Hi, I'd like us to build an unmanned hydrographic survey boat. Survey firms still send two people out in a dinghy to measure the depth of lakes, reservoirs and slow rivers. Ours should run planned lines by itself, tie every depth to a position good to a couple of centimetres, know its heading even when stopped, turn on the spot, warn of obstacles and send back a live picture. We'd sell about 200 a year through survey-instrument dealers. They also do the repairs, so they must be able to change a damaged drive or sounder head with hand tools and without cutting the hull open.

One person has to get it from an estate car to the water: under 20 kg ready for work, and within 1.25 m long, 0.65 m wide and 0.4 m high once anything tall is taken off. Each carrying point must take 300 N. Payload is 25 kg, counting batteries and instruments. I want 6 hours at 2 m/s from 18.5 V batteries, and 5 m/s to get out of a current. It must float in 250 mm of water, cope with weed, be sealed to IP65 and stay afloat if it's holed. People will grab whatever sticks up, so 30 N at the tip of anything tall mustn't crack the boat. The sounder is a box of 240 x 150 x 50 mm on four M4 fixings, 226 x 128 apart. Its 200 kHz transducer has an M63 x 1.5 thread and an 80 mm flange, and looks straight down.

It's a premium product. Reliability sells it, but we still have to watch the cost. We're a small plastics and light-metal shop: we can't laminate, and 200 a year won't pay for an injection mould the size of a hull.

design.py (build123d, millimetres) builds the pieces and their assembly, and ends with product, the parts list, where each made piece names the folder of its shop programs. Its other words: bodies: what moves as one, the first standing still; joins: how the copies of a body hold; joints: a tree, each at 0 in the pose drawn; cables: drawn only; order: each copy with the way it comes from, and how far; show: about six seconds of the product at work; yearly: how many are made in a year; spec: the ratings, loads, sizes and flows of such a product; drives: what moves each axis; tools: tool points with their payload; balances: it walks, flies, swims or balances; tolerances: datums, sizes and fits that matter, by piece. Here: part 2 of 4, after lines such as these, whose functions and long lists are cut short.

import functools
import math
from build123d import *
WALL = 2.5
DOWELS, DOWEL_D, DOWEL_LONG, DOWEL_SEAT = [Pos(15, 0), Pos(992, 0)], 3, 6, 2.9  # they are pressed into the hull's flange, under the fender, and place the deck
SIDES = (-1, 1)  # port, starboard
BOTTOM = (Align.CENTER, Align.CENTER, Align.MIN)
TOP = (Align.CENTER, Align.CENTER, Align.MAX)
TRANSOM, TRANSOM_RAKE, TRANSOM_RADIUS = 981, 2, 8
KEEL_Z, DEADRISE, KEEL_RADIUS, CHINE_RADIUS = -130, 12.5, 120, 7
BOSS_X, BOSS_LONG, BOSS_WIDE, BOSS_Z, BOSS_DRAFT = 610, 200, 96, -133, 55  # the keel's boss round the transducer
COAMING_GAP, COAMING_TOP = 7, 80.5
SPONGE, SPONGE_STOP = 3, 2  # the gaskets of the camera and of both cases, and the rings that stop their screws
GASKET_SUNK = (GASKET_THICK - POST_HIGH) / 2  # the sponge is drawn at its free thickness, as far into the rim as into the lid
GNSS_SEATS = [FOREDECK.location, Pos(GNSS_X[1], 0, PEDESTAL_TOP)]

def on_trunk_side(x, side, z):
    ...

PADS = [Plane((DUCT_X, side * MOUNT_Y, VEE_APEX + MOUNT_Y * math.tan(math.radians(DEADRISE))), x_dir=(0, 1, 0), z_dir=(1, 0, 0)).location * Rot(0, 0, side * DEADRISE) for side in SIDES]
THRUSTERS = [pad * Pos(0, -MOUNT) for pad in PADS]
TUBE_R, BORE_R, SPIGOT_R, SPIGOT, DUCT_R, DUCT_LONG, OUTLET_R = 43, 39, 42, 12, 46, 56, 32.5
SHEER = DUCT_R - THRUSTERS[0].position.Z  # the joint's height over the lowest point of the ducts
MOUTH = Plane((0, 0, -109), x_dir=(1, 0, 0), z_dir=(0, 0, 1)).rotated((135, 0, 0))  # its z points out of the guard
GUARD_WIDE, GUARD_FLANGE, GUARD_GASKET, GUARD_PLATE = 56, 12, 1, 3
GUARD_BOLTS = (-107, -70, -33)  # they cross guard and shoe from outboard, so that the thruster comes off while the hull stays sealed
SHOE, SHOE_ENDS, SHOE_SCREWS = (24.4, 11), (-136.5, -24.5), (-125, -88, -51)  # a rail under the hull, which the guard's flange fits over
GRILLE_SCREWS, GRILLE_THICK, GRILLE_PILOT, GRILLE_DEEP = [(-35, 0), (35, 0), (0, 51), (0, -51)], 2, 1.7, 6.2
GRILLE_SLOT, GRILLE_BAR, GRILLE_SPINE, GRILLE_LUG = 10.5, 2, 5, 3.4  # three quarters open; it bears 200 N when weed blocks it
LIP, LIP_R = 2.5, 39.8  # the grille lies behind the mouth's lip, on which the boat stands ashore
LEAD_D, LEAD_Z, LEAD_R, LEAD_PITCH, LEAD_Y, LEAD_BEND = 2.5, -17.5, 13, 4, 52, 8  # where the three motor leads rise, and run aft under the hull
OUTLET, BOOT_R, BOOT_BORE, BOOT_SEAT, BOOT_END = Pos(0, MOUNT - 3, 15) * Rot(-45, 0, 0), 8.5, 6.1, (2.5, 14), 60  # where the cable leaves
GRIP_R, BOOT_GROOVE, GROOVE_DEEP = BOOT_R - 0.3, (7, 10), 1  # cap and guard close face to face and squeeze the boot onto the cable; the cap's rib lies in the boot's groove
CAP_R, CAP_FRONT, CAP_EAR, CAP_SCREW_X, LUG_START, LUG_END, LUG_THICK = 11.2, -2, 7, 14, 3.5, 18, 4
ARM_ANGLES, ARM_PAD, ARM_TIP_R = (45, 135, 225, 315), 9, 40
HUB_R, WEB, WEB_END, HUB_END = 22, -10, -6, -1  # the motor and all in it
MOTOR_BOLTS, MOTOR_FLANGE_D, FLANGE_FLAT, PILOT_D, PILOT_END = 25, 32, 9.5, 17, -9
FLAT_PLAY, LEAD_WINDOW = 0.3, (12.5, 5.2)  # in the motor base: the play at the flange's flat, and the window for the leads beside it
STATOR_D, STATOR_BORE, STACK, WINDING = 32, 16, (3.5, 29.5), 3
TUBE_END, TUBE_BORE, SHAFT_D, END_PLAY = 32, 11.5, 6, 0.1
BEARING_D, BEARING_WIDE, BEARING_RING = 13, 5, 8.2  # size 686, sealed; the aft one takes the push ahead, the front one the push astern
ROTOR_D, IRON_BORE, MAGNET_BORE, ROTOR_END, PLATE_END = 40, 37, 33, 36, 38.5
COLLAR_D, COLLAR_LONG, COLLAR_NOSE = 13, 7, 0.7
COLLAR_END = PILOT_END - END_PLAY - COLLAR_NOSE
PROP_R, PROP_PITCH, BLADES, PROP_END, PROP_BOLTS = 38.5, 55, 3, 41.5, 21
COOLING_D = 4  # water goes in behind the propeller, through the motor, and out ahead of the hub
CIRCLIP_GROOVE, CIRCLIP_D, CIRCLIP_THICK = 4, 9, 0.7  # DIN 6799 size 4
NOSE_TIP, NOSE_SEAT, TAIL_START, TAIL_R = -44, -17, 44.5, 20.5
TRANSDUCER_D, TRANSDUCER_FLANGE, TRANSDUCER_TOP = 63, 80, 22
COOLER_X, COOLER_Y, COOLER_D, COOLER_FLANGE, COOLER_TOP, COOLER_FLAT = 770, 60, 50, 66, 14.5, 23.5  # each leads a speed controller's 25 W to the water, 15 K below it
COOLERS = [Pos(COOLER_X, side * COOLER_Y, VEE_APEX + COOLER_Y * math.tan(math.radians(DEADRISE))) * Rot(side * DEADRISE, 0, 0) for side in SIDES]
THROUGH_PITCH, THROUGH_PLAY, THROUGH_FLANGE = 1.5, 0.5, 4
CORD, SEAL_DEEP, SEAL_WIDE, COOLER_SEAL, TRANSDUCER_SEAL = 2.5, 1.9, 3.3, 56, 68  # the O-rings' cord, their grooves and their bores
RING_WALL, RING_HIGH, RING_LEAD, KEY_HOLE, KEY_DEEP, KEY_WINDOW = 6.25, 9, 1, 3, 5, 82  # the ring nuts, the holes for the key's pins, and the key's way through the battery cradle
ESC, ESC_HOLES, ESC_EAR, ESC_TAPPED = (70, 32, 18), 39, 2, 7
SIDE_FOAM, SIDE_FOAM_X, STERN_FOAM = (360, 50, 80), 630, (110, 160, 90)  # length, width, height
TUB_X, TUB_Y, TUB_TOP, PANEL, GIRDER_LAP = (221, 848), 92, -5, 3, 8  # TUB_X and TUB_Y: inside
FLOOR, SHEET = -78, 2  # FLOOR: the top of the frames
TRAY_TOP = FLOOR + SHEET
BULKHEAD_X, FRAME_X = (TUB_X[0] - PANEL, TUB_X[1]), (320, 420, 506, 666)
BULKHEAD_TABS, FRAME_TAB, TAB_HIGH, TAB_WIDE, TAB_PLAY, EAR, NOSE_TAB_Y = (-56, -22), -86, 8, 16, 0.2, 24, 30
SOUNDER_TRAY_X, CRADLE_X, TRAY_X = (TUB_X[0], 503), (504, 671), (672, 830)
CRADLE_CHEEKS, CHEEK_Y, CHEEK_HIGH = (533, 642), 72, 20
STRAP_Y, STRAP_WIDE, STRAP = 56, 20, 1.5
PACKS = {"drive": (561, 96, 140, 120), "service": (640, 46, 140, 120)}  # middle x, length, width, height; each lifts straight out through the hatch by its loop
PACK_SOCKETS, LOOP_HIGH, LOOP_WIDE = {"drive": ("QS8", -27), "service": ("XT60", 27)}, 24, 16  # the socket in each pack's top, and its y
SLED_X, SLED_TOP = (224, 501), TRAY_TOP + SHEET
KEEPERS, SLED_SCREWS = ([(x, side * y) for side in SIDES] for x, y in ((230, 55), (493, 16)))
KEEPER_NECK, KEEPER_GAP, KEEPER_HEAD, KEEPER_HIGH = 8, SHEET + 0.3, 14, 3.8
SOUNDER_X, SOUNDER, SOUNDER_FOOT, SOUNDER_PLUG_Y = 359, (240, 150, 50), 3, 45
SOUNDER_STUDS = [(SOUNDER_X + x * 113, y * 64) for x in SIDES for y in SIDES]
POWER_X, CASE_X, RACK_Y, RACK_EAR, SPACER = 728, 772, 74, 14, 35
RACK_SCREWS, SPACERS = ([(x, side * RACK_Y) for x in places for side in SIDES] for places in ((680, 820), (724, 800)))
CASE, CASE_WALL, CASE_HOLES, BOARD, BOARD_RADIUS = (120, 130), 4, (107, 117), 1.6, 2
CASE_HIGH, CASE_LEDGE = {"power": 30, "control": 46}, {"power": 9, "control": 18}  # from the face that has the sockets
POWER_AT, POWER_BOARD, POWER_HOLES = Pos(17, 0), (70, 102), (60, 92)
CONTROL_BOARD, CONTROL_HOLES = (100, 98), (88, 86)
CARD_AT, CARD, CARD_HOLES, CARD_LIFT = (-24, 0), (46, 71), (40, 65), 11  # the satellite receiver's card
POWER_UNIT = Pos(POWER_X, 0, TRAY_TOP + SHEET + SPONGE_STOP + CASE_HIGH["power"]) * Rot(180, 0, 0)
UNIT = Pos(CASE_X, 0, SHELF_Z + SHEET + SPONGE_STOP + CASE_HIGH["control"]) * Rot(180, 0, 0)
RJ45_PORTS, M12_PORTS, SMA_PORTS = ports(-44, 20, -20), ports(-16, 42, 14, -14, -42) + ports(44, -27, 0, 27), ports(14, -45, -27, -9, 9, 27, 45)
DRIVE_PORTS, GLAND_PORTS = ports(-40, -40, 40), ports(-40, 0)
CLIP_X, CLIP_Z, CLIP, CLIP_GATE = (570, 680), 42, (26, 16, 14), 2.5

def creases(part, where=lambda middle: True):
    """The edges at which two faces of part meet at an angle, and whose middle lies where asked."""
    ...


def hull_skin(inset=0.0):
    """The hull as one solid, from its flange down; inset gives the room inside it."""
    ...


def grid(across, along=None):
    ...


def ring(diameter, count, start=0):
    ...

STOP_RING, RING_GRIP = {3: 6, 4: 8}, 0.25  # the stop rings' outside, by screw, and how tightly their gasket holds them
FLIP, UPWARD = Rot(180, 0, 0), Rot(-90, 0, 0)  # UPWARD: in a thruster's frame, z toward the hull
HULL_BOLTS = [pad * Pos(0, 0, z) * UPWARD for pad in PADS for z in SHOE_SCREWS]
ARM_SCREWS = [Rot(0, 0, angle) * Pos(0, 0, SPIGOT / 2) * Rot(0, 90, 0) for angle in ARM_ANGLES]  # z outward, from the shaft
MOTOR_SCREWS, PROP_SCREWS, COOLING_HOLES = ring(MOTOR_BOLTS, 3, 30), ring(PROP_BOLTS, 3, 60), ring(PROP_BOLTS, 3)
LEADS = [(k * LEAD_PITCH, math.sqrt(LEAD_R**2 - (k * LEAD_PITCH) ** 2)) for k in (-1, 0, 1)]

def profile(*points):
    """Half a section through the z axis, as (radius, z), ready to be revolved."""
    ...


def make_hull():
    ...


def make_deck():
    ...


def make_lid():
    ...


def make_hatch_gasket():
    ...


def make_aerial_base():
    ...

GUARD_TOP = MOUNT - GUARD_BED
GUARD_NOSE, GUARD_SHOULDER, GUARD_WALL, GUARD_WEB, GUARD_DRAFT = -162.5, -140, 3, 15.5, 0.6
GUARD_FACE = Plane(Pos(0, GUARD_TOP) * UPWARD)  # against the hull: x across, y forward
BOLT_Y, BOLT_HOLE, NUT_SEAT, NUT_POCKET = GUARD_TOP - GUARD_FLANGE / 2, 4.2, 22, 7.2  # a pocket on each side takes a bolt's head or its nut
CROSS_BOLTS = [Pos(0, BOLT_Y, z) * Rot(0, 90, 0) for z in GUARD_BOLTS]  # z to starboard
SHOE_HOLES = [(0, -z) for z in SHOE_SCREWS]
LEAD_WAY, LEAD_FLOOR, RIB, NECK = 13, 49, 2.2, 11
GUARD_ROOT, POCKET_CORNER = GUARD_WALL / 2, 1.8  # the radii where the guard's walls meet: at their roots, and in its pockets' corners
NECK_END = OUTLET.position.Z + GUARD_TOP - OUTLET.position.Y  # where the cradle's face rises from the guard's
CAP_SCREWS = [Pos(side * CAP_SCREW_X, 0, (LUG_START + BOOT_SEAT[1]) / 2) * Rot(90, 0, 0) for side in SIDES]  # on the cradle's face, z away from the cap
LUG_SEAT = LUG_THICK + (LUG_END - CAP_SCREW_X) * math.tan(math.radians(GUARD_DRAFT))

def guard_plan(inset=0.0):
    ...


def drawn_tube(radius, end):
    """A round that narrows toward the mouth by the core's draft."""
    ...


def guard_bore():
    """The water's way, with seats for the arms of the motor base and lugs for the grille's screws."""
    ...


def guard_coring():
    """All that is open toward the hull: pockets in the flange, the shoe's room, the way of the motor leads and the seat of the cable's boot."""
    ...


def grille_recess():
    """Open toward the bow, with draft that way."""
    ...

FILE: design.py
def cap_lugs(start, end):
    """The outline of the lugs on cradle and cap, from one height over the cradle's face to another."""
    with BuildPart() as lugs:
        with BuildSketch(Plane.XZ.offset(-start)) as plan:
            Polygon((-LUG_END, LUG_START), (0, LUG_START - 0.2), (LUG_END, LUG_START), (LUG_END, BOOT_SEAT[1]), (-LUG_END, BOOT_SEAT[1]), align=None)
            fillet(plan.vertices().filter_by(lambda v: abs(v.X) > 1), 4)
        extrude(amount=start - end)
    return lugs.part


def cable_cradle():
    """The lower half of the cable's grip, along the cable."""
    with BuildPart() as cradle:
        with BuildSketch():
            root = LUG_THICK + LUG_END * math.tan(math.radians(GUARD_DRAFT))
            Polygon((-LUG_END, 0), (-LUG_END, -LUG_THICK), (0, -root), (LUG_END, -LUG_THICK), (LUG_END, 0), align=None)
        extrude(amount=BOOT_SEAT[1])
        add(cap_lugs(-CAP_EAR, 0), mode=Mode.INTERSECT)
        with BuildSketch(Plane.XY.offset(-4)):
            Circle(GRIP_R + 2.5)
            split(bisect_by=Plane.XZ)
        extrude(amount=4 + BOOT_SEAT[1])
    return cradle.part


def guard_moulding():
    under, half, fairing = GUARD_TOP - GUARD_FLANGE, GUARD_WIDE / 2, DUCT_R + 0.5
    with BuildPart() as guard:
        with BuildSketch():
            side = [(GUARD_WEB, BORE_R - 3), (GUARD_WEB, under - 0.3), (half, under), (half, GUARD_TOP)]
            Polygon(*side, *[(-x, y) for x, y in side[::-1]], align=None)
        extrude(amount=GUARD_NOSE)
        add(drawn_tube(TUBE_R, 0))
        fillet([e for e in creases(guard.part, lambda p: abs(abs(p.X) - GUARD_WEB) < 0.1) if e.length > GUARD_WIDE], GUARD_ROOT)  # the webs' roots take a knock on the tube
        add(extrude(GUARD_FACE * guard_plan(), -GUARD_TOP, mode=Mode.PRIVATE) + drawn_tube(TUBE_R, 0), mode=Mode.INTERSECT)
        revolve(profile((0, 0), (SPIGOT_R - 0.2, 0), (SPIGOT_R - 0.2, SPIGOT - 0.5), (SPIGOT_R - 0.7, SPIGOT), (0, SPIGOT)), Axis.Z)
        with BuildSketch(Plane.XY.offset(-2)):
            Polygon((0, fairing), (NECK, fairing + 0.3), (NECK, GUARD_TOP), (-NECK, GUARD_TOP), (-NECK, fairing + 0.3), align=None)
        extrude(amount=NECK_END + 2)
        add((OUTLET * cable_cradle()).split(GUARD_FACE.offset(fairing + 0.3 - GUARD_TOP)))
        split(bisect_by=MOUTH.offset(LIP), keep=Keep.BOTTOM)
        add([guard_bore(), guard_coring(), grille_recess()], mode=Mode.SUBTRACT)
        for side in SIDES:
            with BuildSketch(*[Plane((side * NUT_SEAT, BOLT_Y, z), x_dir=(0, 0, 1), z_dir=(side, 0, 0)) for z in GUARD_BOLTS]):
                RegularPolygon(NUT_POCKET / 2, 6, major_radius=False)
            extrude(amount=half - NUT_SEAT + 1, taper=-GUARD_DRAFT, mode=Mode.SUBTRACT)
            with BuildSketch(*[Plane((side * SHOE[0] / 2, BOLT_Y, z), z_dir=(side, 0, 0)) for z in GUARD_BOLTS]):
                Circle(BOLT_HOLE / 2)
            extrude(amount=NUT_SEAT - SHOE[0] / 2 + 1, taper=-GUARD_DRAFT, mode=Mode.SUBTRACT)
    return guard.part


def make_guard():
    with BuildPart() as guard:
        add(guard_moulding())
        with Locations(*[at * Pos(0, 0, SPIGOT_R) for at in ARM_SCREWS]):
            Cylinder(1.7, 10, mode=Mode.SUBTRACT)
        with Locations(*[MOUTH.location * Pos(at) for at in GRILLE_SCREWS]):
            Hole(GRILLE_PILOT / 2, GRILLE_DEEP)
        with Locations(*[OUTLET * at for at in CAP_SCREWS]):
            Cylinder(1.7, 2 * LUG_SEAT + 1, mode=Mode.SUBTRACT)
    return guard.part


def make_cable_boot():
    with BuildPart() as boot:
        with BuildSketch(Plane.XZ):
            Polygon((BOOT_BORE, BOOT_SEAT[0]), (BOOT_R, BOOT_SEAT[0]), (BOOT_R, BOOT_SEAT[1] + 4), (7.5, BOOT_END - 5), (8.2, BOOT_END - 3), (8.2, BOOT_END), (BOOT_BORE, BOOT_END), align=None)
            with Locations((BOOT_R, sum(BOOT_GROOVE) / 2)):
                Rectangle(2 * GROOVE_DEEP, BOOT_GROOVE[1] - BOOT_GROOVE[0], mode=Mode.SUBTRACT)
        revolve(axis=Axis.Z)
    return boot.part


def make_cable_cap():
    (start, end), (fore, aft), rib = BOOT_SEAT, BOOT_GROOVE, BOOT_R - GROOVE_DEEP
    with BuildPart() as cap:
        with Locations((0, 0, CAP_FRONT)):
            Cylinder(CAP_R, end - CAP_FRONT, align=BOTTOM)
        fillet(cap.edges().sort_by(Axis.Z)[0], 3)
        fillet(cap.edges().sort_by(Axis.Z)[-1], 1)
        split(bisect_by=Plane.XZ, keep=Keep.BOTTOM)
        lugs = cap_lugs(0, CAP_EAR)
        add(lugs.fillet(1, lugs.edges().group_by(Axis.Y)[-1]))
        revolve(profile((0, start - 2), (BOOT_BORE, start - 2), (BOOT_BORE, start), (GRIP_R, start), (GRIP_R, fore), (rib, fore), (rib, aft - 0.5), (GRIP_R, aft), (GRIP_R, end - 0.5), (GRIP_R + 0.5, end), (0, end)), Axis.Z, mode=Mode.SUBTRACT)
        split(bisect_by=Plane(OUTLET.inverse() * GUARD_FACE.offset(0.2).location))
        with Locations(*CAP_SCREWS):
            Cylinder(2, 5.2, align=TOP, mode=Mode.SUBTRACT)
    return cap.part


def lead_way(x):
    """A motor lead's way through the guard's roof, aft under the hull, and up into the boot."""
    turn = OUTLET.position.Z + LEAD_Y - OUTLET.position.Y
    return Wire(FilletPolyline((x, BORE_R - 5, LEAD_Z), (x, LEAD_Y, LEAD_Z), (x, LEAD_Y, turn), (x, LEAD_Y + 4, turn + 4), radius=LEAD_BEND).edges())


def make_lead_potting():
    """It fills the leads' way from the bore's roof to the boot, so that the propeller draws no air from behind the transom"""
    ways = [lead_way(x) for x, _ in LEADS]
    with BuildPart() as potting:
        with Locations((0, GUARD_TOP - 0.6, SHOE_ENDS[1] + RIB)):
            Box(2 * GUARD_WEB - GUARD_WALL, GUARD_TOP, 60, align=(Align.CENTER, Align.MAX, Align.MIN))
        add(guard_coring(), mode=Mode.INTERSECT)
        add(drawn_tube(BORE_R, SPIGOT), mode=Mode.SUBTRACT)
        split(bisect_by=Plane(OUTLET).offset(BOOT_SEAT[0]), keep=Keep.BOTTOM)
        for way in ways:
            with BuildSketch(Plane(way @ 0, z_dir=way % 0)):
                Circle(LEAD_D / 2)
            sweep(path=way, mode=Mode.SUBTRACT)
    return potting.part


def make_guard_gasket():
    with BuildPart() as gasket:
        with BuildSketch():
            add(guard_plan())
            with Locations(*SHOE_HOLES):
                Circle(SHOE_HOLE / 2, mode=Mode.SUBTRACT)
        extrude(amount=GUARD_GASKET)
    return gasket.part


SHOE_SECTION = [(side * x, GUARD_TOP - y) for side in SIDES for x, y in ((SHOE[0] / 2, 0), (SHOE[0] / 2, SHOE[1] - 1), (SHOE[0] / 2 - 1, SHOE[1]))[::-side]]
SHOE_SEATS = [Pos(0, GUARD_TOP - SHOE[1], z) * Rot(90, 0, 0) for z in SHOE_SCREWS]  # z away from the hull
SHOE_HOLE, SHOE_SINK = 5.3, 11.4  # for ISO 10642 M5


def make_shoe():
    with BuildPart() as shoe:
        with BuildSketch(Plane.XY.offset(SHOE_ENDS[0])):
            Polygon(*SHOE_SECTION, align=None)
        extrude(amount=SHOE_ENDS[1] - SHOE_ENDS[0])
        with Locations(*SHOE_SEATS):
            CounterSinkHole(SHOE_HOLE / 2, SHOE_SINK / 2, SHOE[1] + 1, counter_sink_angle=90)
        with Locations(*CROSS_BOLTS):
            Cylinder(BOLT_HOLE / 2, GUARD_WIDE, mode=Mode.SUBTRACT)
    return shoe.part


CLINCH_HOLE, STUD_D = {4: 5.4, 5: 6.4}, 4  # drilled, as the laser cuts them too loosely


def make_thruster_plate():
    with BuildPart() as plate:
        with BuildSketch():
            with Locations((0, -sum(SHOE_ENDS) / 2)):
                RectangleRounded(GUARD_WIDE - 1, SHOE_ENDS[1] - SHOE_ENDS[0], 5)
            with Locations(*SHOE_HOLES):
                Circle(CLINCH_HOLE[5] / 2, mode=Mode.SUBTRACT)
        extrude(amount=GUARD_PLATE)
    return plate.part


def make_grille():
    rim, middle = LIP_R - 0.2, (0, -GRILLE_THICK / 2)
    long = rim * math.sqrt(2) - GRILLE_THICK / 2
    with BuildSketch() as slots:
        with Locations(middle):
            Ellipse(rim - GRILLE_BAR, long - GRILLE_BAR)
        with GridLocations(GRILLE_SLOT + GRILLE_BAR, 0, 5, 1):
            Rectangle(GRILLE_BAR, 200, mode=Mode.SUBTRACT)
        Rectangle(200, GRILLE_SPINE, mode=Mode.SUBTRACT)
        with Locations(*GRILLE_SCREWS):
            Circle(GRILLE_LUG, mode=Mode.SUBTRACT)
    with BuildPart() as grille:
        with BuildSketch():
            with Locations(middle):
                Ellipse(rim, long)
            add(slots.sketch, mode=Mode.SUBTRACT)
            with Locations(*GRILLE_SCREWS):
                Circle(1.2, mode=Mode.SUBTRACT)
        extrude(amount=GRILLE_THICK)
    return grille.part


DUCT_SKIN = [(TUBE_R + 1.5, 0), (DUCT_R, 16), (43, 37), (OUTLET_R + 2, DUCT_LONG)]
DUCT_BORE = [(39.6, 36), (41.3, 27), (SPIGOT_R, 17)]  # an arc, which goes on straight to the outlet
SCREW_R = 45.2  # where the heads of the arm screws lie in the duct's skin


def duct_moulding():
    with BuildPart() as duct:
        with BuildSketch(Plane.XZ):
            with BuildLine():
                Spline(*DUCT_SKIN)
                Polyline(DUCT_SKIN[-1], (OUTLET_R, DUCT_LONG), DUCT_BORE[0])
                ThreePointArc(*DUCT_BORE)
                Polyline(DUCT_BORE[-1], (SPIGOT_R + 0.2, 0.5), (SPIGOT_R + 0.7, 0), DUCT_SKIN[0])
            make_face()
        revolve(axis=Axis.Z)
    return duct.part


def make_duct():
    with BuildPart() as duct:
        add(duct_moulding())
        with Locations(*[at * Pos(0, 0, SCREW_R + 1) for at in ARM_SCREWS]):
            CounterSinkHole(1.7, 4.4, 7, counter_sink_angle=90)
    return duct.part


def make_tail_cone():
    with BuildPart() as tail:
        with BuildSketch(Plane.XZ):
            with BuildLine():
                Spline((TAIL_R, TAIL_START), (15, 52.5), (6, 59), (0, 60), tangents=[(-0.4, 1), (-1, 0)])
                Line((0, 60), (0, 57.5))
                Spline((0, 57.5), (5.5, 56.7), (13.3, 51), (TAIL_R - 2.2, TAIL_START), tangents=[(1, 0), (0.4, -1)])
                Line((TAIL_R - 2.2, TAIL_START), (TAIL_R, TAIL_START))
            make_face()
            with BuildLine():  # the liner, which shrouds the propeller
                seat = [(r - 0.03, z) for r, z in DUCT_BORE]
                ThreePointArc(*seat)
                Polyline(seat[-1], (PROP_R + 2.5, seat[-1][1]), (PROP_R + 1.5, 19), (PROP_R + 1.5, 27.5), (38.3, seat[0][1]), (OUTLET_R - 1.5, DUCT_LONG), (OUTLET_R - 0.03, DUCT_LONG), seat[0])
            make_face()
            Polygon((26.6, 46), (27.8, 46), (24.9, 51.5), (23.7, 51.5), align=None)  # a ring on the vanes, which keeps fingers and weed from the blades
        revolve(axis=Axis.Z)
        with BuildSketch(Plane.XZ):
            Polygon((19, 45.5), (35.5, 45.5), (32.5, 54), (12, 54), (15, 50.8), align=None)
        vane = extrude(amount=0.9, both=True, mode=Mode.PRIVATE)
        with PolarLocations(0, 5, 90):
            add(vane)
    return tail.part


def make_motor_base():
    with BuildPart() as base:
        for r, z, chord in ((HUB_R - 3, (WEB + HUB_END) / 2, HUB_END - WEB - 0.6), (ARM_TIP_R - 4, SPIGOT / 2 - 0.5, SPIGOT - 2)):
            with BuildSketch(Plane.YZ.offset(r)):
                with Locations((0, z)):
                    Ellipse(2.4, chord / 2)
        arm = loft(mode=Mode.PRIVATE)
        with Locations((ARM_TIP_R, 0, 0)):
            pad = Box(6.5, ARM_PAD, SPIGOT, align=(Align.MAX, Align.CENTER, Align.MIN), mode=Mode.PRIVATE)
        with Locations((0, 0, WEB)):
            Cylinder(HUB_R, HUB_END - WEB, align=BOTTOM)
        add([Rot(0, 0, angle) * shape for angle in ARM_ANGLES for shape in (arm, pad)])
        with Locations((0, 0, HUB_END)):
            Cylinder(HUB_R + 1, SPIGOT, align=BOTTOM, mode=Mode.SUBTRACT)
        with BuildSketch(Plane.XY.offset(WEB_END)):
            Circle(MOTOR_FLANGE_D / 2 + 0.5)
            split(bisect_by=Plane.XZ.offset(-FLANGE_FLAT - FLAT_PLAY))
        extrude(amount=10, mode=Mode.SUBTRACT)
        Cylinder(PILOT_D / 2 + 0.1, 40, mode=Mode.SUBTRACT)
        with Locations(*MOTOR_SCREWS):
            Cylinder(1.7, 40, mode=Mode.SUBTRACT)
        with BuildSketch() as window:  # the leads' window opens squarely into the flange's pocket
            with Locations((0, FLANGE_FLAT + FLAT_PLAY)):
                Rectangle(*LEAD_WINDOW, align=(Align.CENTER, Align.MIN))
            fillet(window.vertices().group_by(Axis.Y)[-1], LEAD_D)
        extrude(amount=WEB, mode=Mode.SUBTRACT)
        with Locations(*[at * Pos(0, 0, ARM_TIP_R) for at in ARM_SCREWS]):
            Cylinder(2, 5.5, align=TOP, mode=Mode.SUBTRACT)
    return base.part


def make_nose_cone():
    with BuildPart() as nose:
        for wall, mode in ((0, Mode.ADD), (2, Mode.SUBTRACT)):
            with BuildSketch(Plane.XZ):
                with Locations((0, WEB)):
                    Ellipse(HUB_R - wall, WEB - NOSE_TIP - wall)
                    Rectangle(HUB_R, WEB - NOSE_TIP, align=(Align.MIN, Align.MAX), mode=Mode.INTERSECT)
            revolve(axis=Axis.Z, mode=mode)
            if not wall:
                skin = nose.part
        with Locations(*[at * Pos(0, 0, WEB) for at in MOTOR_SCREWS]):
            bosses = Cylinder(4.4, 30, align=TOP, mode=Mode.PRIVATE)
        with Locations(*[at * Pos(5, 0, WEB) for at in MOTOR_SCREWS]):
            Box(5, 3, 6, align=TOP)
        add(bosses & skin.moved(Pos(0, 0, 0.5)) & Pos(0, 0, WEB) * Cylinder(HUB_R, 40, align=TOP, mode=Mode.PRIVATE))
        with Locations(*[at * Pos(0, 0, NOSE_SEAT) for at in MOTOR_SCREWS]):
            Cylinder(3.1, 30, align=TOP, mode=Mode.SUBTRACT)
            Cylinder(1.7, 30, mode=Mode.SUBTRACT)
        with Locations((0, HUB_R, WEB)):
            Box(12.5, 14, 13, align=TOP, mode=Mode.SUBTRACT)
    return nose.part


SEAT_R, BEARING_SEAT = STATOR_BORE / 2 - 0.025, BEARING_D - 0.01
TUBE_OUTLINE = [(PILOT_D / 2 - 0.5, PILOT_END), (PILOT_D / 2, PILOT_END + 0.5), (PILOT_D / 2, WEB_END), (MOTOR_FLANGE_D / 2, WEB_END), (MOTOR_FLANGE_D / 2, HUB_END), (STATOR_BORE / 2 + 1, HUB_END), (STATOR_BORE / 2 + 1, STACK[0]), (SEAT_R, STACK[0]), (SEAT_R, TUBE_END - 0.5), (SEAT_R - 0.5, TUBE_END)]
SEAT_OUTLINE = [(BEARING_SEAT / 2 + 0.3, 0), (BEARING_SEAT / 2, -0.3), (BEARING_SEAT / 2, -BEARING_WIDE)]  # 0.01 tight; its shoulder touches the outer ring only
TUBE_ENDS = [Pos(0, 0, PILOT_END) * FLIP, Pos(0, 0, TUBE_END)]  # z outward


def make_bearing_tube():
    with BuildPart() as tube:
        revolve(profile((TUBE_BORE / 2, PILOT_END), *TUBE_OUTLINE, (TUBE_BORE / 2, TUBE_END)), Axis.Z)
        seat = revolve(profile((0, 0), *SEAT_OUTLINE, (0, -BEARING_WIDE)), Axis.Z, mode=Mode.PRIVATE)
        with Locations(*TUBE_ENDS):
            add(seat, mode=Mode.SUBTRACT)
        with Locations(*MOTOR_SCREWS):
            Cylinder(1.5, 20, mode=Mode.SUBTRACT)
        split(bisect_by=Plane.XZ.offset(-FLANGE_FLAT))  # clocks the tube, and lets the leads pass
    return tube.part


def make_stator():
    with BuildPart() as stator:
        with BuildSketch(Plane.XY.offset(STACK[0])):
            Circle(STATOR_D / 2)
            with PolarLocations(STATOR_D / 2, 9, 10):
                Rectangle(4, 1.6, mode=Mode.SUBTRACT)
            Circle(STATOR_BORE / 2, mode=Mode.SUBTRACT)
        extrude(amount=STACK[1] - STACK[0])
        with BuildSketch(Plane.XY.offset(STACK[0] - WINDING)):
            with PolarLocations((STATOR_D + STATOR_BORE) / 4, 9, 30):
                RectangleRounded(5, 6.2, 1.5)
        extrude(amount=STACK[1] - STACK[0] + 2 * WINDING)
    return stator.part


def make_magnet_ring():
    with BuildPart() as rotor:
        with BuildSketch(Plane.XY.offset(STACK[0] - 2)):
            Circle(ROTOR_D / 2)
            Circle(IRON_BORE / 2, mode=Mode.SUBTRACT)
        extrude(amount=ROTOR_END - STACK[0] + 2)
        with BuildSketch(Plane.XY.offset(STACK[0])):
            Circle(IRON_BORE / 2)
            Circle(MAGNET_BORE / 2, mode=Mode.SUBTRACT)
            with PolarLocations(IRON_BORE / 2, 12):
                Rectangle(6, 1.5, mode=Mode.SUBTRACT)
        extrude(amount=STACK[1] - STACK[0])
    return rotor.part


PLATE_START, RING_SHOULDER = TUBE_END, BEARING_RING / 2 - 0.1  # rotor plate and collar touch the inner rings only
PLATE_OUTLINE = [(RING_SHOULDER, PLATE_START), (RING_SHOULDER, PLATE_START + 1.5), (IRON_BORE / 2 - 0.525, PLATE_START + 1.5), (IRON_BORE / 2 - 0.025, PLATE_START + 2), (IRON_BORE / 2 - 0.025, ROTOR_END), (ROTOR_D / 2, ROTOR_END), (ROTOR_D / 2, PLATE_END - 0.5), (ROTOR_D / 2 - 0.5, PLATE_END)]
PLATE_BORE = 5


def make_rotor_plate():
    with BuildPart() as plate:
        revolve(profile((PLATE_BORE / 2, PLATE_START), *PLATE_OUTLINE, (PLATE_BORE / 2, PLATE_END)), Axis.Z)
        with Locations(*PROP_SCREWS):
            Cylinder(1.5, 100, mode=Mode.SUBTRACT)
        with Locations(*COOLING_HOLES):
            Cylinder(COOLING_D / 2, 100, mode=Mode.SUBTRACT)
    return plate.part


SHAFT_START = COLLAR_END - COLLAR_LONG - 1
SHAFT_FLAT, SHAFT_FLAT_LONG = 0.5, 6.5
SHAFT_OUTLINE = [(SHAFT_D / 2 - 0.5, SHAFT_START), (SHAFT_D / 2 - 0.01, SHAFT_START + 0.5), (SHAFT_D / 2 - 0.01, PLATE_START), (PLATE_BORE / 2 + 0.01, PLATE_START), (PLATE_BORE / 2 + 0.01, PLATE_END + 2), (PLATE_BORE / 2 - 0.3, PLATE_END + 2.6)]  # 0.02 tight in the rotor plate, which lies between its shoulder and a circlip
CIRCLIP_Z, CIRCLIP_SLOT = PLATE_END + 0.05, CIRCLIP_THICK + 0.05


def make_shaft():
    with BuildPart() as shaft:
        revolve(profile((0, SHAFT_START), *SHAFT_OUTLINE, (0, SHAFT_OUTLINE[-1][1])), Axis.Z)
        with Locations((SHAFT_D / 2 - SHAFT_FLAT, 0, SHAFT_START)):
            Box(2, 8, SHAFT_FLAT_LONG, align=(Align.MIN, Align.CENTER, Align.MIN), mode=Mode.SUBTRACT)
        with BuildSketch(Plane.XY.offset(CIRCLIP_Z)):
            Circle(SHAFT_D / 2)
            Circle(CIRCLIP_GROOVE / 2, mode=Mode.SUBTRACT)
        extrude(amount=CIRCLIP_SLOT, mode=Mode.SUBTRACT)
    return shaft.part


def make_circlip():
    with BuildPart() as circlip:
        with BuildSketch():
            Circle(CIRCLIP_D / 2)
            Circle(CIRCLIP_GROOVE / 2, mode=Mode.SUBTRACT)
            Rectangle(CIRCLIP_D, 0.84 * CIRCLIP_GROOVE, align=(Align.MIN, Align.CENTER), mode=Mode.SUBTRACT)
        extrude(amount=CIRCLIP_THICK)
    return circlip.part


def make_collar():
    with BuildPart() as collar:
        Cylinder(COLLAR_D / 2, COLLAR_LONG)
        chamfer(collar.edges().filter_by(GeomType.CIRCLE), 0.5)
        Cylinder(RING_SHOULDER, COLLAR_LONG / 2 + COLLAR_NOSE, align=BOTTOM)
        Cylinder(SHAFT_D / 2, 2 * COLLAR_LONG, mode=Mode.SUBTRACT)
        Cylinder(1.5, COLLAR_D, align=BOTTOM, rotation=(0, 90, 0), mode=Mode.SUBTRACT)
    return collar.part


BLADE = [(16, 21, 3.2), (24, 25, 2.6), (32, 28, 2.0), (40, 24, 1.5)]  # radius, chord, thickness
BLADE_EDGE = 0.9


def make_propeller(hand):
    with BuildPart() as propeller:
        for r, chord, thick in BLADE:
            with BuildSketch(Plane((r, 0, 23.5), x_dir=(0, 1, 0), z_dir=(1, 0, 0))):
                pitch = Rot(0, 0, hand * math.degrees(math.atan(PROP_PITCH / (2 * math.pi * r))))
                with BuildLine():
                    for face, belly in ((1, 0.15), (-1, 0.85)):
                        ThreePointArc(*[(pitch * Pos(x, face * y)).position for x, y in ((-chord / 2, BLADE_EDGE / 2), (0, BLADE_EDGE / 2 + belly * (thick - BLADE_EDGE)), (chord / 2, BLADE_EDGE / 2))])
                    for end in SIDES:
                        Line(*[(pitch * Pos(end * chord / 2, face * BLADE_EDGE / 2)).position for face in SIDES])
                make_face()
        blade = loft(mode=Mode.PRIVATE)
        revolve(profile((0, 0), (HUB_R, 0), (HUB_R, PLATE_END), (TAIL_R, PROP_END), (0, PROP_END)), Axis.Z)
        with PolarLocations(0, BLADES, 60):
            add(blade)
        Cylinder(PROP_R, 100, mode=Mode.INTERSECT)
        revolve(profile((0, 0), (ROTOR_D / 2 + 0.7, 0), (ROTOR_D / 2 + 0.15, 0.6), (ROTOR_D / 2 + 0.15, PLATE_END), (0, PLATE_END)), Axis.Z, mode=Mode.SUBTRACT)
        for d, places in ((3.4, PROP_SCREWS), (COOLING_D, COOLING_HOLES), (CIRCLIP_D + 1.5, [Pos()])):
            with Locations(*places):
                Cylinder(d / 2, 100, mode=Mode.SUBTRACT)
    return propeller.part


# ---------------------------------------------------------------- inside the hull


def tapped(d, deep):
    """The room of a blind tapped hole below z = 0, with its drill's run-out and point."""
    core = (d - PITCH[d]) / 2
    end = deep + 3 * PITCH[d]
    return Solid.revolve(profile((0, 0), (d / 2, 0), (d / 2, -deep), (core, -deep), (core, -end), (0, -end - 0.6 * core)).face(), 360, Axis.Z)


THROUGH_FACE, THREAD_START = -THROUGH_FLANGE, 1.5 * THROUGH_PITCH  # the thread runs out within the hull's wall


def through_outline(d, flange, top):
    """A fitting through the bottom: its bevelled flange and its shank."""
    r, rim = d / 2, flange / 2
    return [(rim - 3, THROUGH_FACE), (rim, THROUGH_FACE + 1.6), (rim, 0), (r, 0), (r, top - 1), (r - 1, top)]


def seal_groove(bore):
    return profile((bore / 2, 0), (bore / 2, -SEAL_DEEP), (bore / 2 + SEAL_WIDE, -SEAL_DEEP), (bore / 2 + SEAL_WIDE, 0))


def make_o_ring(bore):
    with BuildPart() as o_ring:
        Torus((bore + CORD) / 2, CORD / 2)
    return o_ring.part


def key_holes(d):
    return [at * Pos(0, 0, RING_HIGH) for at in ring(d + RING_WALL, 4, 45)]


def make_ring_nut(d):
    r, rim = d / 2, d / 2 + RING_WALL
    with BuildPart() as nut:
        revolve(profile((r + RING_LEAD, 0), (rim - 0.5, 0), (rim, 0.5), (rim, RING_HIGH), (r, RING_HIGH), (r, RING_LEAD)), Axis.Z)
        with Locations(*key_holes(d)):
            Hole(KEY_HOLE / 2, KEY_DEEP)
    return nut.part


def make_transducer():
    with BuildPart() as transducer:
        revolve(profile((0, THROUGH_FACE), *through_outline(TRANSDUCER_D, TRANSDUCER_FLANGE, TRANSDUCER_TOP), (0, TRANSDUCER_TOP)), Axis.Z)
        revolve(seal_groove(TRANSDUCER_SEAL), Axis.Z, mode=Mode.SUBTRACT)
    return transducer.part


COOLER_OUTLINE = through_outline(COOLER_D, COOLER_FLANGE, COOLER_TOP)
ESC_SCREWS = [Pos(0, side * ESC_HOLES / 2, COOLER_TOP) for side in SIDES]


def make_cooler():
    with BuildPart() as cooler:
        revolve(profile((0, THROUGH_FACE), *COOLER_OUTLINE, (0, COOLER_TOP)), Axis.Z)
        revolve(seal_groove(COOLER_SEAL), Axis.Z, mode=Mode.SUBTRACT)
        with Locations((-COOLER_FLAT, 0)):
            Box(5, COOLER_D, 2 * COOLER_TOP, align=(Align.MAX, Align.CENTER, Align.MIN), mode=Mode.SUBTRACT)  # clocks it in the hull
        with Locations(*ESC_SCREWS):
            add(tapped(3, ESC_TAPPED), mode=Mode.SUBTRACT)
    return cooler.part


def make_speed_controller():
    with BuildPart() as esc:
        Box(*ESC, align=BOTTOM)
        fillet(esc.edges().filter_by(Axis.Z), 3)
        with BuildSketch():
            RectangleRounded(14, ESC_HOLES + 7, 3)
            with GridLocations(0, ESC_HOLES, 1, 2):
                Circle(1.7, mode=Mode.SUBTRACT)
        extrude(amount=ESC_EAR)
    return esc.part


def hull_section(plane):
    """The room in the hull on an upright plane, with z up."""
    return plane.to_local_coords(section(hull_skin(WALL), plane).face())

def cross_panel(x, top, tabs):
    """A panel between the girders, from the bottom up to top, with a tab on each side at the heights tabs."""
    room = hull_section(Plane.YZ.offset(x))
    with BuildSketch() as panel:
        add(room)
        with Locations((0, top)):
            Rectangle(2 * TUB_Y, 200, align=(Align.CENTER, Align.MAX), mode=Mode.INTERSECT)
        with Locations(*[(0, z) for z in tabs]):
            Rectangle(2 * (TUB_Y + PANEL), TAB_HIGH)
    return panel.sketch


def make_bulkhead(k):
    panel = cross_panel(BULKHEAD_X[k], TUB_TOP, BULKHEAD_TABS)
    with BuildPart() as bulkhead:
        with BuildSketch():
            add(panel)
            if k == 0:
                with GridLocations(2 * NOSE_TAB_Y, 0, 2, 1), Locations((0, FLOOR + SHEET / 2)):
                    Rectangle(TAB_WIDE + TAB_PLAY, SHEET + TAB_PLAY, mode=Mode.SUBTRACT)
        extrude(amount=PANEL)
    return bulkhead.part


def make_frame(k):
    panel = cross_panel(FRAME_X[k], FLOOR, [FRAME_TAB])
    with BuildPart() as frame:
        with BuildSketch():
            add(panel)
            with Locations((0, panel.bounding_box().min.Y)):
                Circle(10, mode=Mode.SUBTRACT)  # limber hole
        extrude(amount=PANEL)
    return frame.part


EARS = {"sounder": (345, 485), **{plate: (fore + EAR / 2, aft - EAR / 2) for plate, (fore, aft) in (("cradle", CRADLE_X), ("tray", TRAY_X))}}


@functools.cache
def make_girder():
    room = hull_section(Plane.XZ.offset(TUB_Y + PANEL))
    fore, aft = BULKHEAD_X[0] - GIRDER_LAP, BULKHEAD_X[1] + PANEL + GIRDER_LAP
    with BuildPart() as girder:
        with BuildSketch():
            add(room)
            Polygon((fore, KEEL_Z), (TRANSOM, KEEL_Z), (TRANSOM, FRAME_TAB), (aft, FRAME_TAB), (aft, TUB_TOP), (fore, TUB_TOP), align=None, mode=Mode.INTERSECT)
            with Locations(*[(x + PANEL / 2, z) for x in BULKHEAD_X for z in BULKHEAD_TABS], *[(x + PANEL / 2, FRAME_TAB) for x in FRAME_X]):
                Rectangle(PANEL + TAB_PLAY, TAB_HIGH + TAB_PLAY, mode=Mode.SUBTRACT)
            with Locations(*[(x, FLOOR + SHEET / 2) for ears in EARS.values() for x in ears]):
                Rectangle(TAB_WIDE + TAB_PLAY, SHEET + TAB_PLAY, mode=Mode.SUBTRACT)
        extrude(amount=PANEL)
    return girder.part


GIRDERS = [Plane.XZ.offset(y).location for y in (TUB_Y, -TUB_Y - PANEL)]
BACKING = [pad * Pos(0, WALL) * UPWARD for pad in PADS]
SIDE_BLOCKS = [Pos(SIDE_FOAM_X, side * (TUB_Y + PANEL + SIDE_FOAM[1] / 2), TUB_TOP - SIDE_FOAM[2] / 2) for side in SIDES]
STERN_BLOCK = Pos(BULKHEAD_X[1] + PANEL + STERN_FOAM[0] / 2, 0, TUB_TOP - STERN_FOAM[2] / 2)


def make_foam_block(size):
    with BuildPart() as block:
        Box(*size)
    return block.part


def make_foam():
    """It takes the shape of the room between hull, tub and blocks."""
    fore, aft = BULKHEAD_X[0], BULKHEAD_X[1] + PANEL
    girder, plate = make_girder(), make_thruster_plate()
    with BuildPart() as foam:
        add(hull_skin(WALL))
        split(bisect_by=Plane.XY.offset(TUB_TOP), keep=Keep.BOTTOM)
        with Locations(((fore + aft) / 2, 0)):
            Box(aft - fore, 2 * (TUB_Y + PANEL), 400, mode=Mode.SUBTRACT)
        for size, places in ((SIDE_FOAM, SIDE_BLOCKS), (STERN_FOAM, [STERN_BLOCK])):
            with Locations(*places):
                Box(*size, mode=Mode.SUBTRACT)
        box = girder.bounding_box()
        for at in GIRDERS:
            with BuildSketch(at):
                lap = aft + GIRDER_LAP
                Polygon((box.min.X, KEEL_Z), (TRANSOM, KEEL_Z), (TRANSOM, FRAME_TAB), (lap, FRAME_TAB), (lap, 0), (box.min.X, 0), align=None)
            extrude(amount=PANEL, mode=Mode.SUBTRACT)
        box = plate.bounding_box()
        with Locations(*[at * Pos(box.center().X, box.center().Y, GUARD_PLATE) for at in BACKING]):
            Box(box.size.X, box.size.Y, GUARD_PLATE + 1, align=TOP, mode=Mode.SUBTRACT)
        with Locations(*HULL_BOLTS):
            Cylinder(4.5, 14, align=BOTTOM, mode=Mode.SUBTRACT)
    return foam.part


def floor_plate(ends, half, ears):
    """A floor plate in plan, with ears that reach the girders and tabs that enter them."""
    with BuildSketch() as plan:
        with Locations((sum(ends) / 2, 0)):
            Rectangle(ends[1] - ends[0], 2 * half)
        with Locations(*[(x, 0) for x in ears]):
            Rectangle(EAR, 2 * TUB_Y)
            RectangleRounded(TAB_WIDE, 2 * (TUB_Y + PANEL), 1)
    return plan.sketch


def cradle_plan(reach):
    """The cradle in plan, its cheeks reaching out to y = reach."""
    fore, aft = CRADLE_CHEEKS
    with BuildSketch() as plan:
        add(floor_plate(CRADLE_X, CHEEK_Y - 2 * SHEET - 1, EARS["cradle"]))
        with Locations(((fore + aft) / 2, 0)):
            RectangleRounded(aft - fore, 2 * reach, 3)
        for x, long, *_ in PACKS.values():
            with Locations(*[(x + end * (long + STRAP) / 2, side * STRAP_Y) for end in SIDES for side in SIDES]):
                SlotOverall(STRAP_WIDE + 2, 4, rotation=90, mode=Mode.SUBTRACT)
            with Locations((x, 0)):
                RectangleRounded(long - 20, 70, 8, mode=Mode.SUBTRACT)
        with Locations((BOSS_X, 0)):
            Circle(KEY_WINDOW / 2, mode=Mode.SUBTRACT)
    return plan.sketch


def make_cradle():
    fore, aft = CRADLE_CHEEKS
    with BuildPart() as cradle:
        with BuildSketch():
            add(cradle_plan(CHEEK_Y + 10))
            with Locations(*[((fore + aft) / 2, side * (CHEEK_Y - SHEET + 10)) for side in SIDES]):
                Rectangle(aft - fore + 2, 20, mode=Mode.SUBTRACT)
        extrude(amount=SHEET)
        with BuildSketch(Plane.YZ.offset(fore)) as cheeks:
            for grow, mode in ((SHEET, Mode.ADD), (0, Mode.SUBTRACT)):
                with Locations((0, SHEET - grow)):
                    RectangleRounded(2 * (CHEEK_Y + grow), 60, SHEET + grow, align=(Align.CENTER, Align.MIN), mode=mode)
            Rectangle(300, 2 * CHEEK_HIGH, mode=Mode.INTERSECT)
            Rectangle(2 * (CHEEK_Y - SHEET), 100, mode=Mode.SUBTRACT)
        extrude(amount=aft - fore)
        fillet(cradle.edges().filter_by(Axis.Y).group_by(Axis.Z)[-1], 3)
    return cradle.part


PLUGS = {"QS8": (37, 17.5, 24), "XT60": (15.5, 8, 16)}  # AMASS plugs: width, height, length


def plug_section(kind, grow=0.0):
    wide, high, _ = PLUGS[kind]
    with BuildSketch() as shape:
        Rectangle(wide + 2 * grow, high + 2 * grow)
        chamfer(shape.vertices().group_by(Axis.X)[-1], 2.5 + 0.6 * grow)  # the key
    return shape.sketch


def pack_outlet(kind):
    """The socket in a pack's top; its y points forward."""
    return Pos(0, PACK_SOCKETS[kind][1], PACKS[kind][3]) * Rot(0, 0, 90)


def make_pack(kind):
    _, long, wide, high = PACKS[kind]
    with BuildPart() as pack:
        Box(long, wide, high, align=BOTTOM)
        fillet(pack.edges(), 4)
        with BuildSketch(Plane.XZ):
            with Locations((0, high)):
                RectangleRounded(long - 10, 2 * LOOP_HIGH, 12)
                RectangleRounded(long - 14, 2 * LOOP_HIGH - 4, 10, mode=Mode.SUBTRACT)
        extrude(amount=LOOP_WIDE / 2, both=True)
        with BuildSketch(pack_outlet(kind)):
            add(plug_section(PACK_SOCKETS[kind][0], -1))
        extrude(amount=-8, mode=Mode.SUBTRACT)
    return pack.part


def make_pack_plug(kind):
    with BuildPart() as plug:
        for grow, long in ((0, PLUGS[kind][2]), (-0.98, -7.5)):
            with BuildSketch():
                add(plug_section(kind, grow))
            extrude(amount=long)
    return plug.part


def make_strap(kind):
    long, high = PACKS[kind][1], PACKS[kind][3]
    with BuildPart() as strap:
        with BuildSketch(Plane.XZ):
            with Locations((0, (high - SHEET) / 2)):
                RectangleRounded(long + 2 * STRAP, high + SHEET + 2 * STRAP, STRAP + 1)
                RectangleRounded(long, high + SHEET, 1, mode=Mode.SUBTRACT)
        extrude(amount=STRAP_WIDE / 2, both=True)
    return strap.part


def lightening():
    with BuildSketch() as windows:
        with Locations(*[(SOUNDER_X + end * 56, 0) for end in SIDES]):
            RectangleRounded(98, 112, 10)
    return windows.sketch


def make_sounder_tray():
    with BuildPart() as tray:
        with BuildSketch():
            add(floor_plate(SOUNDER_TRAY_X, SOUNDER[1] / 2 - 5, EARS["sounder"]))
            with Locations(*[(TUB_X[0], side * NOSE_TAB_Y) for side in SIDES]):
                RectangleRounded(2 * PANEL, TAB_WIDE, 1)
            add(lightening(), mode=Mode.SUBTRACT)
            with Locations(*KEEPERS, *SLED_SCREWS):
                Circle(CLINCH_HOLE[4] / 2, mode=Mode.SUBTRACT)
        extrude(amount=SHEET)
    return tray.part


CASE_SCREWS = grid(*CASE_HOLES)


def make_tray():
    fore, aft = TRAY_X
    with BuildPart() as tray:
        with BuildSketch():
            add(floor_plate(TRAY_X, TUB_Y, EARS["tray"]))
            with Locations(((fore + aft) / 2, 0)):
                RectangleRounded(aft - fore - 38, 2 * TUB_Y - 16, 6, mode=Mode.SUBTRACT)  # over the speed controllers
            with Locations(*[Pos(POWER_X, 0) * at for at in CASE_SCREWS[:2]]):
                SlotOverall(20, 9, mode=Mode.SUBTRACT)  # for the heads under the power cover
            with Locations(*RACK_SCREWS):
                Circle(CLINCH_HOLE[4] / 2, mode=Mode.SUBTRACT)
        extrude(amount=SHEET)
    return tray.part


def make_sled():
    fore, aft = SLED_X
    with BuildPart() as sled:
        with BuildSketch():
            with Locations(((fore + aft) / 2, 0)):
                RectangleRounded(aft - fore, SOUNDER[1], 6)
            add(lightening(), mode=Mode.SUBTRACT)
            for x, y in KEEPERS:
                half = KEEPER_NECK / 2 + 0.3
                with Locations((x, y)):
                    Circle(half, mode=Mode.SUBTRACT)
                Polygon((x, y + half), (fore + 3, y + half), (fore - 1, y + half + 3), (fore - 1, y - half - 3), (fore + 3, y - half), (x, y - half), align=None, mode=Mode.SUBTRACT)
            for size, places in ((5, SLED_SCREWS), (STUD_D, SOUNDER_STUDS)):
                with Locations(*places):
                    Circle(size / 2, mode=Mode.SUBTRACT)
        extrude(amount=SHEET)
    return sled.part


KEEPER_BORE = 4.3
KEEPER_OUTLINE = [(KEEPER_NECK / 2, 0), (KEEPER_NECK / 2, KEEPER_GAP), (KEEPER_HEAD / 2 - 1.2, KEEPER_GAP), (KEEPER_HEAD / 2, KEEPER_GAP + 0.7), (KEEPER_HEAD / 2, KEEPER_HIGH)]


def make_keeper():
    with BuildPart() as keeper:
        revolve(profile((KEEPER_BORE / 2, 0), *KEEPER_OUTLINE, (KEEPER_BORE / 2, KEEPER_HIGH)), Axis.Z)
    return keeper.part


SOUNDER_END = SOUNDER[0] / 2 + 8


def make_sounder():
    long, wide, high = SOUNDER
    with BuildPart() as sounder:
        Box(long - 28, wide, high, align=BOTTOM)
        fillet(sounder.edges().filter_by(Axis.X).group_by(Axis.Z)[-1], 6)
        Box(long, wide, SOUNDER_FOOT, align=BOTTOM)
        with Locations(*[(x - SOUNDER_X, y) for x, y in SOUNDER_STUDS]):
            Cylinder(2.25, 10, mode=Mode.SUBTRACT)
        with Locations(*[(SOUNDER_END, side * SOUNDER_PLUG_Y, high / 2) for side in SIDES]):
            Cylinder(7.5, 22, align=TOP, rotation=(0, 90, 0))  # its two plugs
    return sounder.part


def make_spacer(d, flats, long):
    with BuildPart() as spacer:
        with BuildSketch():
            RegularPolygon(flats / 2, 6, major_radius=False)
        extrude(amount=long)
        with Locations((0, 0, 0), (0, 0, long)):
            Cylinder(d / 2, 2 * 12, mode=Mode.SUBTRACT)
    return spacer.part


ROOM_RADIUS, CASE_RADIUS, CASE_TAPPED = 7, 6.5, 7


def cross_plan(short_x, short_y):
    """A case's room between its corners: it reaches each wall over the given half lengths."""
    with BuildSketch() as plan:
        RectangleRounded(CASE[0] - 2 * CASE_WALL, 2 * short_y, ROOM_RADIUS)
        RectangleRounded(2 * short_x, CASE[1] - 2 * CASE_WALL, ROOM_RADIUS)
    return plan.sketch


def pocket_plan(fore, aft, half):
    """A room in a case, from x = fore to x = aft."""
    with BuildSketch() as plan:
        with Locations(((fore + aft) / 2, 0)):
            RectangleRounded(aft - fore, 2 * half, ROOM_RADIUS)
    return plan.sketch


def case_rooms(kind):
    """The room above the board's ledges, then those below them. Each board lies on its four corners only, where its underside has no copper."""
    end, side = (size / 2 - CASE_WALL for size in CASE)
    return [cross_plan(48, 53), *([cross_plan(38, 37)] if kind == "control" else [pocket_plan(-end, -22, 53), pocket_plan(-end, end, 41), pocket_plan(-6, 40, side)])]


BOARD_SCREWS, POWER_SCREWS = grid(*CONTROL_HOLES), grid(*POWER_HOLES)
CARD_POSTS = [Pos(*CARD_AT) * at for at in grid(*CARD_HOLES)]
LEDGE_HOLES = {"control": (4, 7.5, BOARD_SCREWS), "power": (3, 5.5, [POWER_AT * at for at in POWER_SCREWS])}  # thread, depth, places
PORTS = {"M12": (12, 1, 15, 13, 40, 4), "RJ45": (20, 1.5, 24, 14, 46, 5), "SMA": (6.35, 0.706, 8, 9, 18, 2.2), "Drive": (20, 1.5, 24, 14, 46, 7.5)}  # thread, pitch, flats, the socket's and the plug's length, the plug's tail radius
GLAND, PORT_TAIL = (25, 1.5, 29, 24), CASE_WALL + 4  # thread, pitch, flats, length
GLAND_LEADS = dict(zip(("thermistor", "plus", "minus", "control"), zip((3, 6, 6, 5), grid(7))))  # the diameter and place of each lead in its seal
CASE_PORTS = {"control": [(*PORTS["M12"][:2], M12_PORTS), (*PORTS["RJ45"][:2], RJ45_PORTS), (*PORTS["SMA"][:2], SMA_PORTS)], "power": [(*PORTS["Drive"][:2], DRIVE_PORTS), (*GLAND[:2], GLAND_PORTS)]}


def make_case(kind):
    high, ledge, (d, deep, screws) = CASE_HIGH[kind], CASE_LEDGE[kind], LEDGE_HOLES[kind]
    with BuildPart() as case:
        with BuildSketch():
            RectangleRounded(*CASE, CASE_RADIUS)
        extrude(amount=high)
        for k, room in enumerate(case_rooms(kind)):
            with BuildSketch(Plane.XY.offset(CASE_WALL if k else ledge)):
                add(room)
            extrude(amount=high, mode=Mode.SUBTRACT)
        with Locations(*[at * Pos(0, 0, high) for at in CASE_SCREWS]):
            add(tapped(3, CASE_TAPPED), mode=Mode.SUBTRACT)
        with Locations(*[at * Pos(0, 0, ledge) for at in screws]):
            add(tapped(d, deep), mode=Mode.SUBTRACT)
        for thread, pitch, places in CASE_PORTS[kind]:
            with Locations(*places):
                Cylinder(thread / 2, CASE_WALL + 2, align=TOP, mode=Mode.SUBTRACT)
    return case.part


def cover_plan(x, rails):
    """The cover of the case at x, with rails along its sides, each from one x to another."""
    with BuildSketch() as plan:
        with Locations((x, 0)):
            RectangleRounded(*CASE, CASE_RADIUS)
        for fore, aft in rails:
            with Locations(*[((fore + aft) / 2, side * (RACK_Y + RACK_EAR / 2 - EAR / 2)) for side in SIDES]):
                RectangleRounded(aft - fore + RACK_EAR, EAR, 4)
        with Locations(*[Pos(x, 0) * at for at in CASE_SCREWS]):
            Circle(1.7, mode=Mode.SUBTRACT)
    return plan.sketch


def make_case_cover():
    with BuildPart() as cover:
        with BuildSketch():
            add(cover_plan(CASE_X, [(x, x) for x, y in SPACERS[::2]]))
            with Locations(*SPACERS):
                Circle(2.25, mode=Mode.SUBTRACT)
        extrude(amount=SHEET)
    return cover.part


def make_power_cover():
    fore, aft = (x for x, y in RACK_SCREWS[::2])
    with BuildPart() as cover:
        with BuildSketch():
            add(cover_plan(POWER_X, [(fore, fore), (SPACERS[0][0], aft)]))
            for size, places in ((5, RACK_SCREWS), (STUD_D, SPACERS)):
                with Locations(*places):
                    Circle(size / 2, mode=Mode.SUBTRACT)
        extrude(amount=SHEET)
    return cover.part


def make_case_gasket():
    with BuildPart() as gasket:
        with BuildSketch():
            RectangleRounded(*CASE, CASE_RADIUS)
            add(case_rooms("control")[0], mode=Mode.SUBTRACT)
            with Locations(*CASE_SCREWS):
                Circle((STOP_RING[3] - RING_GRIP) / 2, mode=Mode.SUBTRACT)
        extrude(amount=SPONGE)
    return gasket.part


def bare_board(size, holes, large=()):
    with BuildPart() as board:
        with BuildSketch():
            RectangleRounded(*size, BOARD_RADIUS)
            with Locations(*holes):
                Circle(1.6, mode=Mode.SUBTRACT)
            for at in large:
                with Locations(at):
                    Circle(2.15, mode=Mode.SUBTRACT)
        extrude(amount=BOARD)
    return board.part


def make_control_board():
    return bare_board(CONTROL_BOARD, CARD_POSTS, BOARD_SCREWS)


def make_power_board():
    return bare_board(POWER_BOARD, grid(*POWER_HOLES))


# Where the boards' sockets and terminals stand
HEADERS = {"battery": (-33, -43), "drive": (-11, -43), "button": (11, -43), "lamps": (31, -43), "radar": (-30, 43), "sounder": (-14, 43), "instrument": (2, 43), "radio": (20, 43), "remote": (45, -25), "router": (45, 0), "card": (-41, 0)}
LUG_X, LUG_Y, RETURN_Y = 27, 33, 16  # M5 terminals: plus along the front edge, minus along the aft edge
DRIVE_HEADERS = {"control": (-9, 0), "thermistor": (3, 0), **{side: (27, side * 33) for side in SIDES}}


def make_receiver_card():
    with BuildPart() as card:
        add(bare_board(CARD, grid(*CARD_HOLES)))
        with Locations((0, 0, BOARD)):
            Box(CARD[0] - 6, CARD[1] - 18, 3.5, align=BOTTOM)
        with Locations((HEADERS["card"][0] - CARD_AT[0], 0)):
            Box(5, 12.7, 2.4, align=TOP)  # the header that plugs into the control board, without its pins
    return card.part


RADIOS = {"router": ((24, 0), (50, 84, 11)), "radio": ((-28, 22), (46, 33, 7)), "remote": ((-28, -22), (27, 18, 5))}  # inside the control unit's cover: place and size


def make_block(size):
    with BuildPart() as block:
        Box(*size, align=TOP)
        fillet(block.edges().filter_by(Axis.Z), 2)
    return block.part


def make_port_socket(kind):
    thread, _, flats, long, *_ = PORTS[kind]
    with BuildPart() as socket:
        with BuildSketch():
            RegularPolygon(flats / 2, 6, major_radius=False)
        extrude(amount=2.5)
        with Locations((0, 0, -PORT_TAIL)):
            Cylinder(thread / 2, PORT_TAIL + long, align=BOTTOM)
    return socket.part


def make_port_plug(kind, cap=False):
    thread, _, flats, seat, long, tail = PORTS[kind]
    end = [(0, seat + 4)] if cap else [(tail + 1, 0.85 * long), (tail, long), (0, long)]
    with BuildPart() as plug:
        revolve(profile((thread / 2, 4), (flats / 2, 4), (flats / 2, seat + 3), (flats / 2 - 1, seat + 4), *end, (0, seat), (thread / 2, seat)), Axis.Z)
    return plug.part


def make_gland():
    thread, _, flats, long = GLAND
    with BuildPart() as gland:
        with BuildSketch():
            RegularPolygon(flats / 2, 6, major_radius=False)
        extrude(amount=long - 6)
        revolve(profile((0, -PORT_TAIL), (thread / 2, -PORT_TAIL), (thread / 2, 0), (flats / 2 - 1, 0), (flats / 2 - 1, long - 4), (flats / 2 - 4, long), (0, long)), Axis.Z)
        for d, at in GLAND_LEADS.values():
            with Locations(at):
                Cylinder(d / 2 + 0.05, 3 * long, mode=Mode.SUBTRACT)
    return gland.part


def make_cable_clip():
    wide, long, high = CLIP
    with BuildPart() as clip:
        Box(long + 6, wide, 2, align=BOTTOM)
        with BuildSketch(Plane.YZ):
            RectangleRounded(wide, high, 2, align=(Align.CENTER, Align.MIN))
            with Locations((0, 2)):
                RectangleRounded(wide - 3, high - 3.5, 1, align=(Align.CENTER, Align.MIN), mode=Mode.SUBTRACT)
                Rectangle(CLIP_GATE, high, align=(Align.CENTER, Align.MIN), mode=Mode.SUBTRACT)  # the leads are pushed in between its sprung lips
        extrude(amount=3, both=True)
    return clip.part


# ---------------------------------------------------------------- standard parts

PITCH = {3: 0.5, 4: 0.7, 5: 0.8, 6: 1}
FLATS = {3: 5.5, 4: 7, 5: 8}
KEY = {3: 2, 4: 2.5, 5: 3}


def make_screw(kind, d, long):
    """Its origin is the middle of the face that bears on the work, or of the top of a countersunk or set screw."""
    r = d / 2
    head = {
        "button": [(r, 0), (0.95 * d, 0), (0.95 * d, 0.09 * d), (0.86 * d, 0.22 * d), (0.66 * d, 0.42 * d), (0.38 * d, 0.55 * d)],
        "cap": [(r, 0), (FLATS.get(d, 0) / 2, 0), (FLATS.get(d, 0) / 2, 0.9 * d), (FLATS.get(d, 0) / 2 - 0.1 * d, d)],
        "countersunk": [(r, -0.62 * d), (1.12 * d, 0)],
        "tapping": [(r, 0), (0.95 * d, 0), (0.95 * d, 0.48 * d), (0.62 * d, 0.83 * d)],
        "set": [(r, 0)],
    }[kind]
    tip = [(0.1 * d, -long), (r, 0.8 * d - long)] if kind == "tapping" else [(0.38 * d, -long), (r, 0.12 * d - long)]
    top = head[-1][1]
    with BuildPart() as screw:
        revolve(profile((0, -long), *tip, *head, (0, top)), Axis.Z)
        with BuildSketch(Plane.XY.offset(top)):
            if kind == "tapping":
                Rectangle(0.9 * d, 0.2 * d)
                Rectangle(0.2 * d, 0.9 * d)
            else:
                RegularPolygon((KEY[d] + {"cap": 0.5, "set": -0.5}.get(kind, 0)) / 2, 6, major_radius=False)
        extrude(amount=-0.35 * d, mode=Mode.SUBTRACT)
    return screw.part


def make_nut(d, flats, high, collar=0.0):
    with BuildPart() as nut:
        with BuildSketch():
            RegularPolygon(flats / 2, 6, major_radius=False)
        extrude(amount=high)
        if collar:
            Cylinder(0.46 * flats, high + collar, align=BOTTOM)
        Cylinder(d / 2, 30, mode=Mode.SUBTRACT)
    return nut.part


def make_sleeve(bore, *steps):
    """Washers, bearing rings, inserts and clinch nuts: a bore through steps of (diameter, from z, to z)."""
    with BuildPart() as sleeve:
        for d, z0, z1 in steps:
            with Locations((0, 0, z0)):
                Cylinder(d / 2, z1 - z0, align=BOTTOM)
        Cylinder(bore / 2, 40, mode=Mode.SUBTRACT)
    return sleeve.part


def make_washer(bore, d, thick):
    return make_sleeve(bore, (d, 0, thick))


def make_stud(d, long):
    with BuildPart() as stud:
        revolve(profile((0, 0), (d / 2, 0), (d / 2, long - 0.12 * d), (0.38 * d, long), (0, long)), Axis.Z)
    return stud.part


def make_dowel():
    with BuildPart() as dowel:
        Cylinder(DOWEL_D / 2, DOWEL_LONG, align=BOTTOM)
        chamfer(dowel.edges().filter_by(GeomType.CIRCLE), 0.3)
    return dowel.part


# ---------------------------------------------------------------- where the copies stand

BOAT = Pos(0, 0, SHEER)
INSIDE = Pos(0, 0, -WALL) * FLIP  # from a place on the deck to the face under it
LIFT = lambda z: Pos(0, 0, z)
CLIPS = [on_trunk_side(x, side, CLIP_Z) * INSIDE for side in SIDES for x in CLIP_X]
COLLAR = LIFT(COLLAR_END - COLLAR_LONG / 2)
POWER, CONTROL = POWER_UNIT * POWER_AT * LIFT(CASE_LEDGE["power"]), UNIT * LIFT(CASE_LEDGE["control"])
RIMS = [POWER_UNIT * LIFT(CASE_HIGH["power"]), UNIT * LIFT(CASE_HIGH["control"])]  # z toward the cover
COVER_Z = CASE_HIGH["control"] + SPONGE_STOP
PACK_PLUGS = {kind: Pos(x, 0, TRAY_TOP) * pack_outlet(kind) for kind, (x, *_) in PACKS.items()}
TNC_PLUGS = [GNSS_SEATS[0], GNSS_SEATS[1] * Rot(0, 0, 180)]
BOLT_HEADS, BOLT_NUTS = ([thruster * at * (FLIP if side != end else Pos()) * LIFT(NUT_SEAT) for side, thruster in zip(SIDES, THRUSTERS) for at in CROSS_BOLTS] for end in (1, -1))
ESCS = [at * LIFT(COOLER_TOP) for at in COOLERS]
STRAPS = {kind: [Pos(x, side * STRAP_Y, TRAY_TOP) for side in SIDES] for kind, (x, *_) in PACKS.items()}


def at_each(piece, places):
    return [BOAT * place * piece for place in places]


def in_thrusters(piece, places=(Pos(),)):
    return at_each(piece, [thruster * place for thruster in THRUSTERS for place in places])


def in_unit(piece, places):
    return at_each(piece, [UNIT * place for place in places])


def on_rims(piece, places):
    return at_each(piece, [rim * place for rim in RIMS for place in places])


def upright(x):
    return Plane.YZ.offset(x).location


def level(points, z):
    return [Pos(x, y, z) for x, y in points]


if __name__ == "__main__":
    aerial_base, m12_socket, m12_plug = make_aerial_base(), make_port_socket("M12"), make_port_plug("M12")
    lock_nut, clinch_nut, insert = make_nut(4, FLATS[4], 3.2, 1.8), make_sleeve(4, (CLINCH_HOLE[4], -0.9, 0), (7.9, 0, 2)), make_sleeve(3, (4, -4, 0))
    m3_short, m3, m3_long, m4_short, m4 = (make_screw("button", *size) for size in ((3, 6), (3, 8), (3, 10), (4, 8), (4, 10)))
    assembly = Compound(children=[
        BOAT * make_hull(),  # Hull-1
        BOAT * make_deck(),  # Deck-1
        *at_each(make_dowel(), [at * LIFT(-DOWEL_LONG / 2) for at in DOWELS]),  # Deck dowel
        BOAT * make_lid(),  # Lid-1
        BOAT * LIFT(COAMING_TOP - GASKET_SUNK) * make_hatch_gasket(),  # Hatch gasket-1
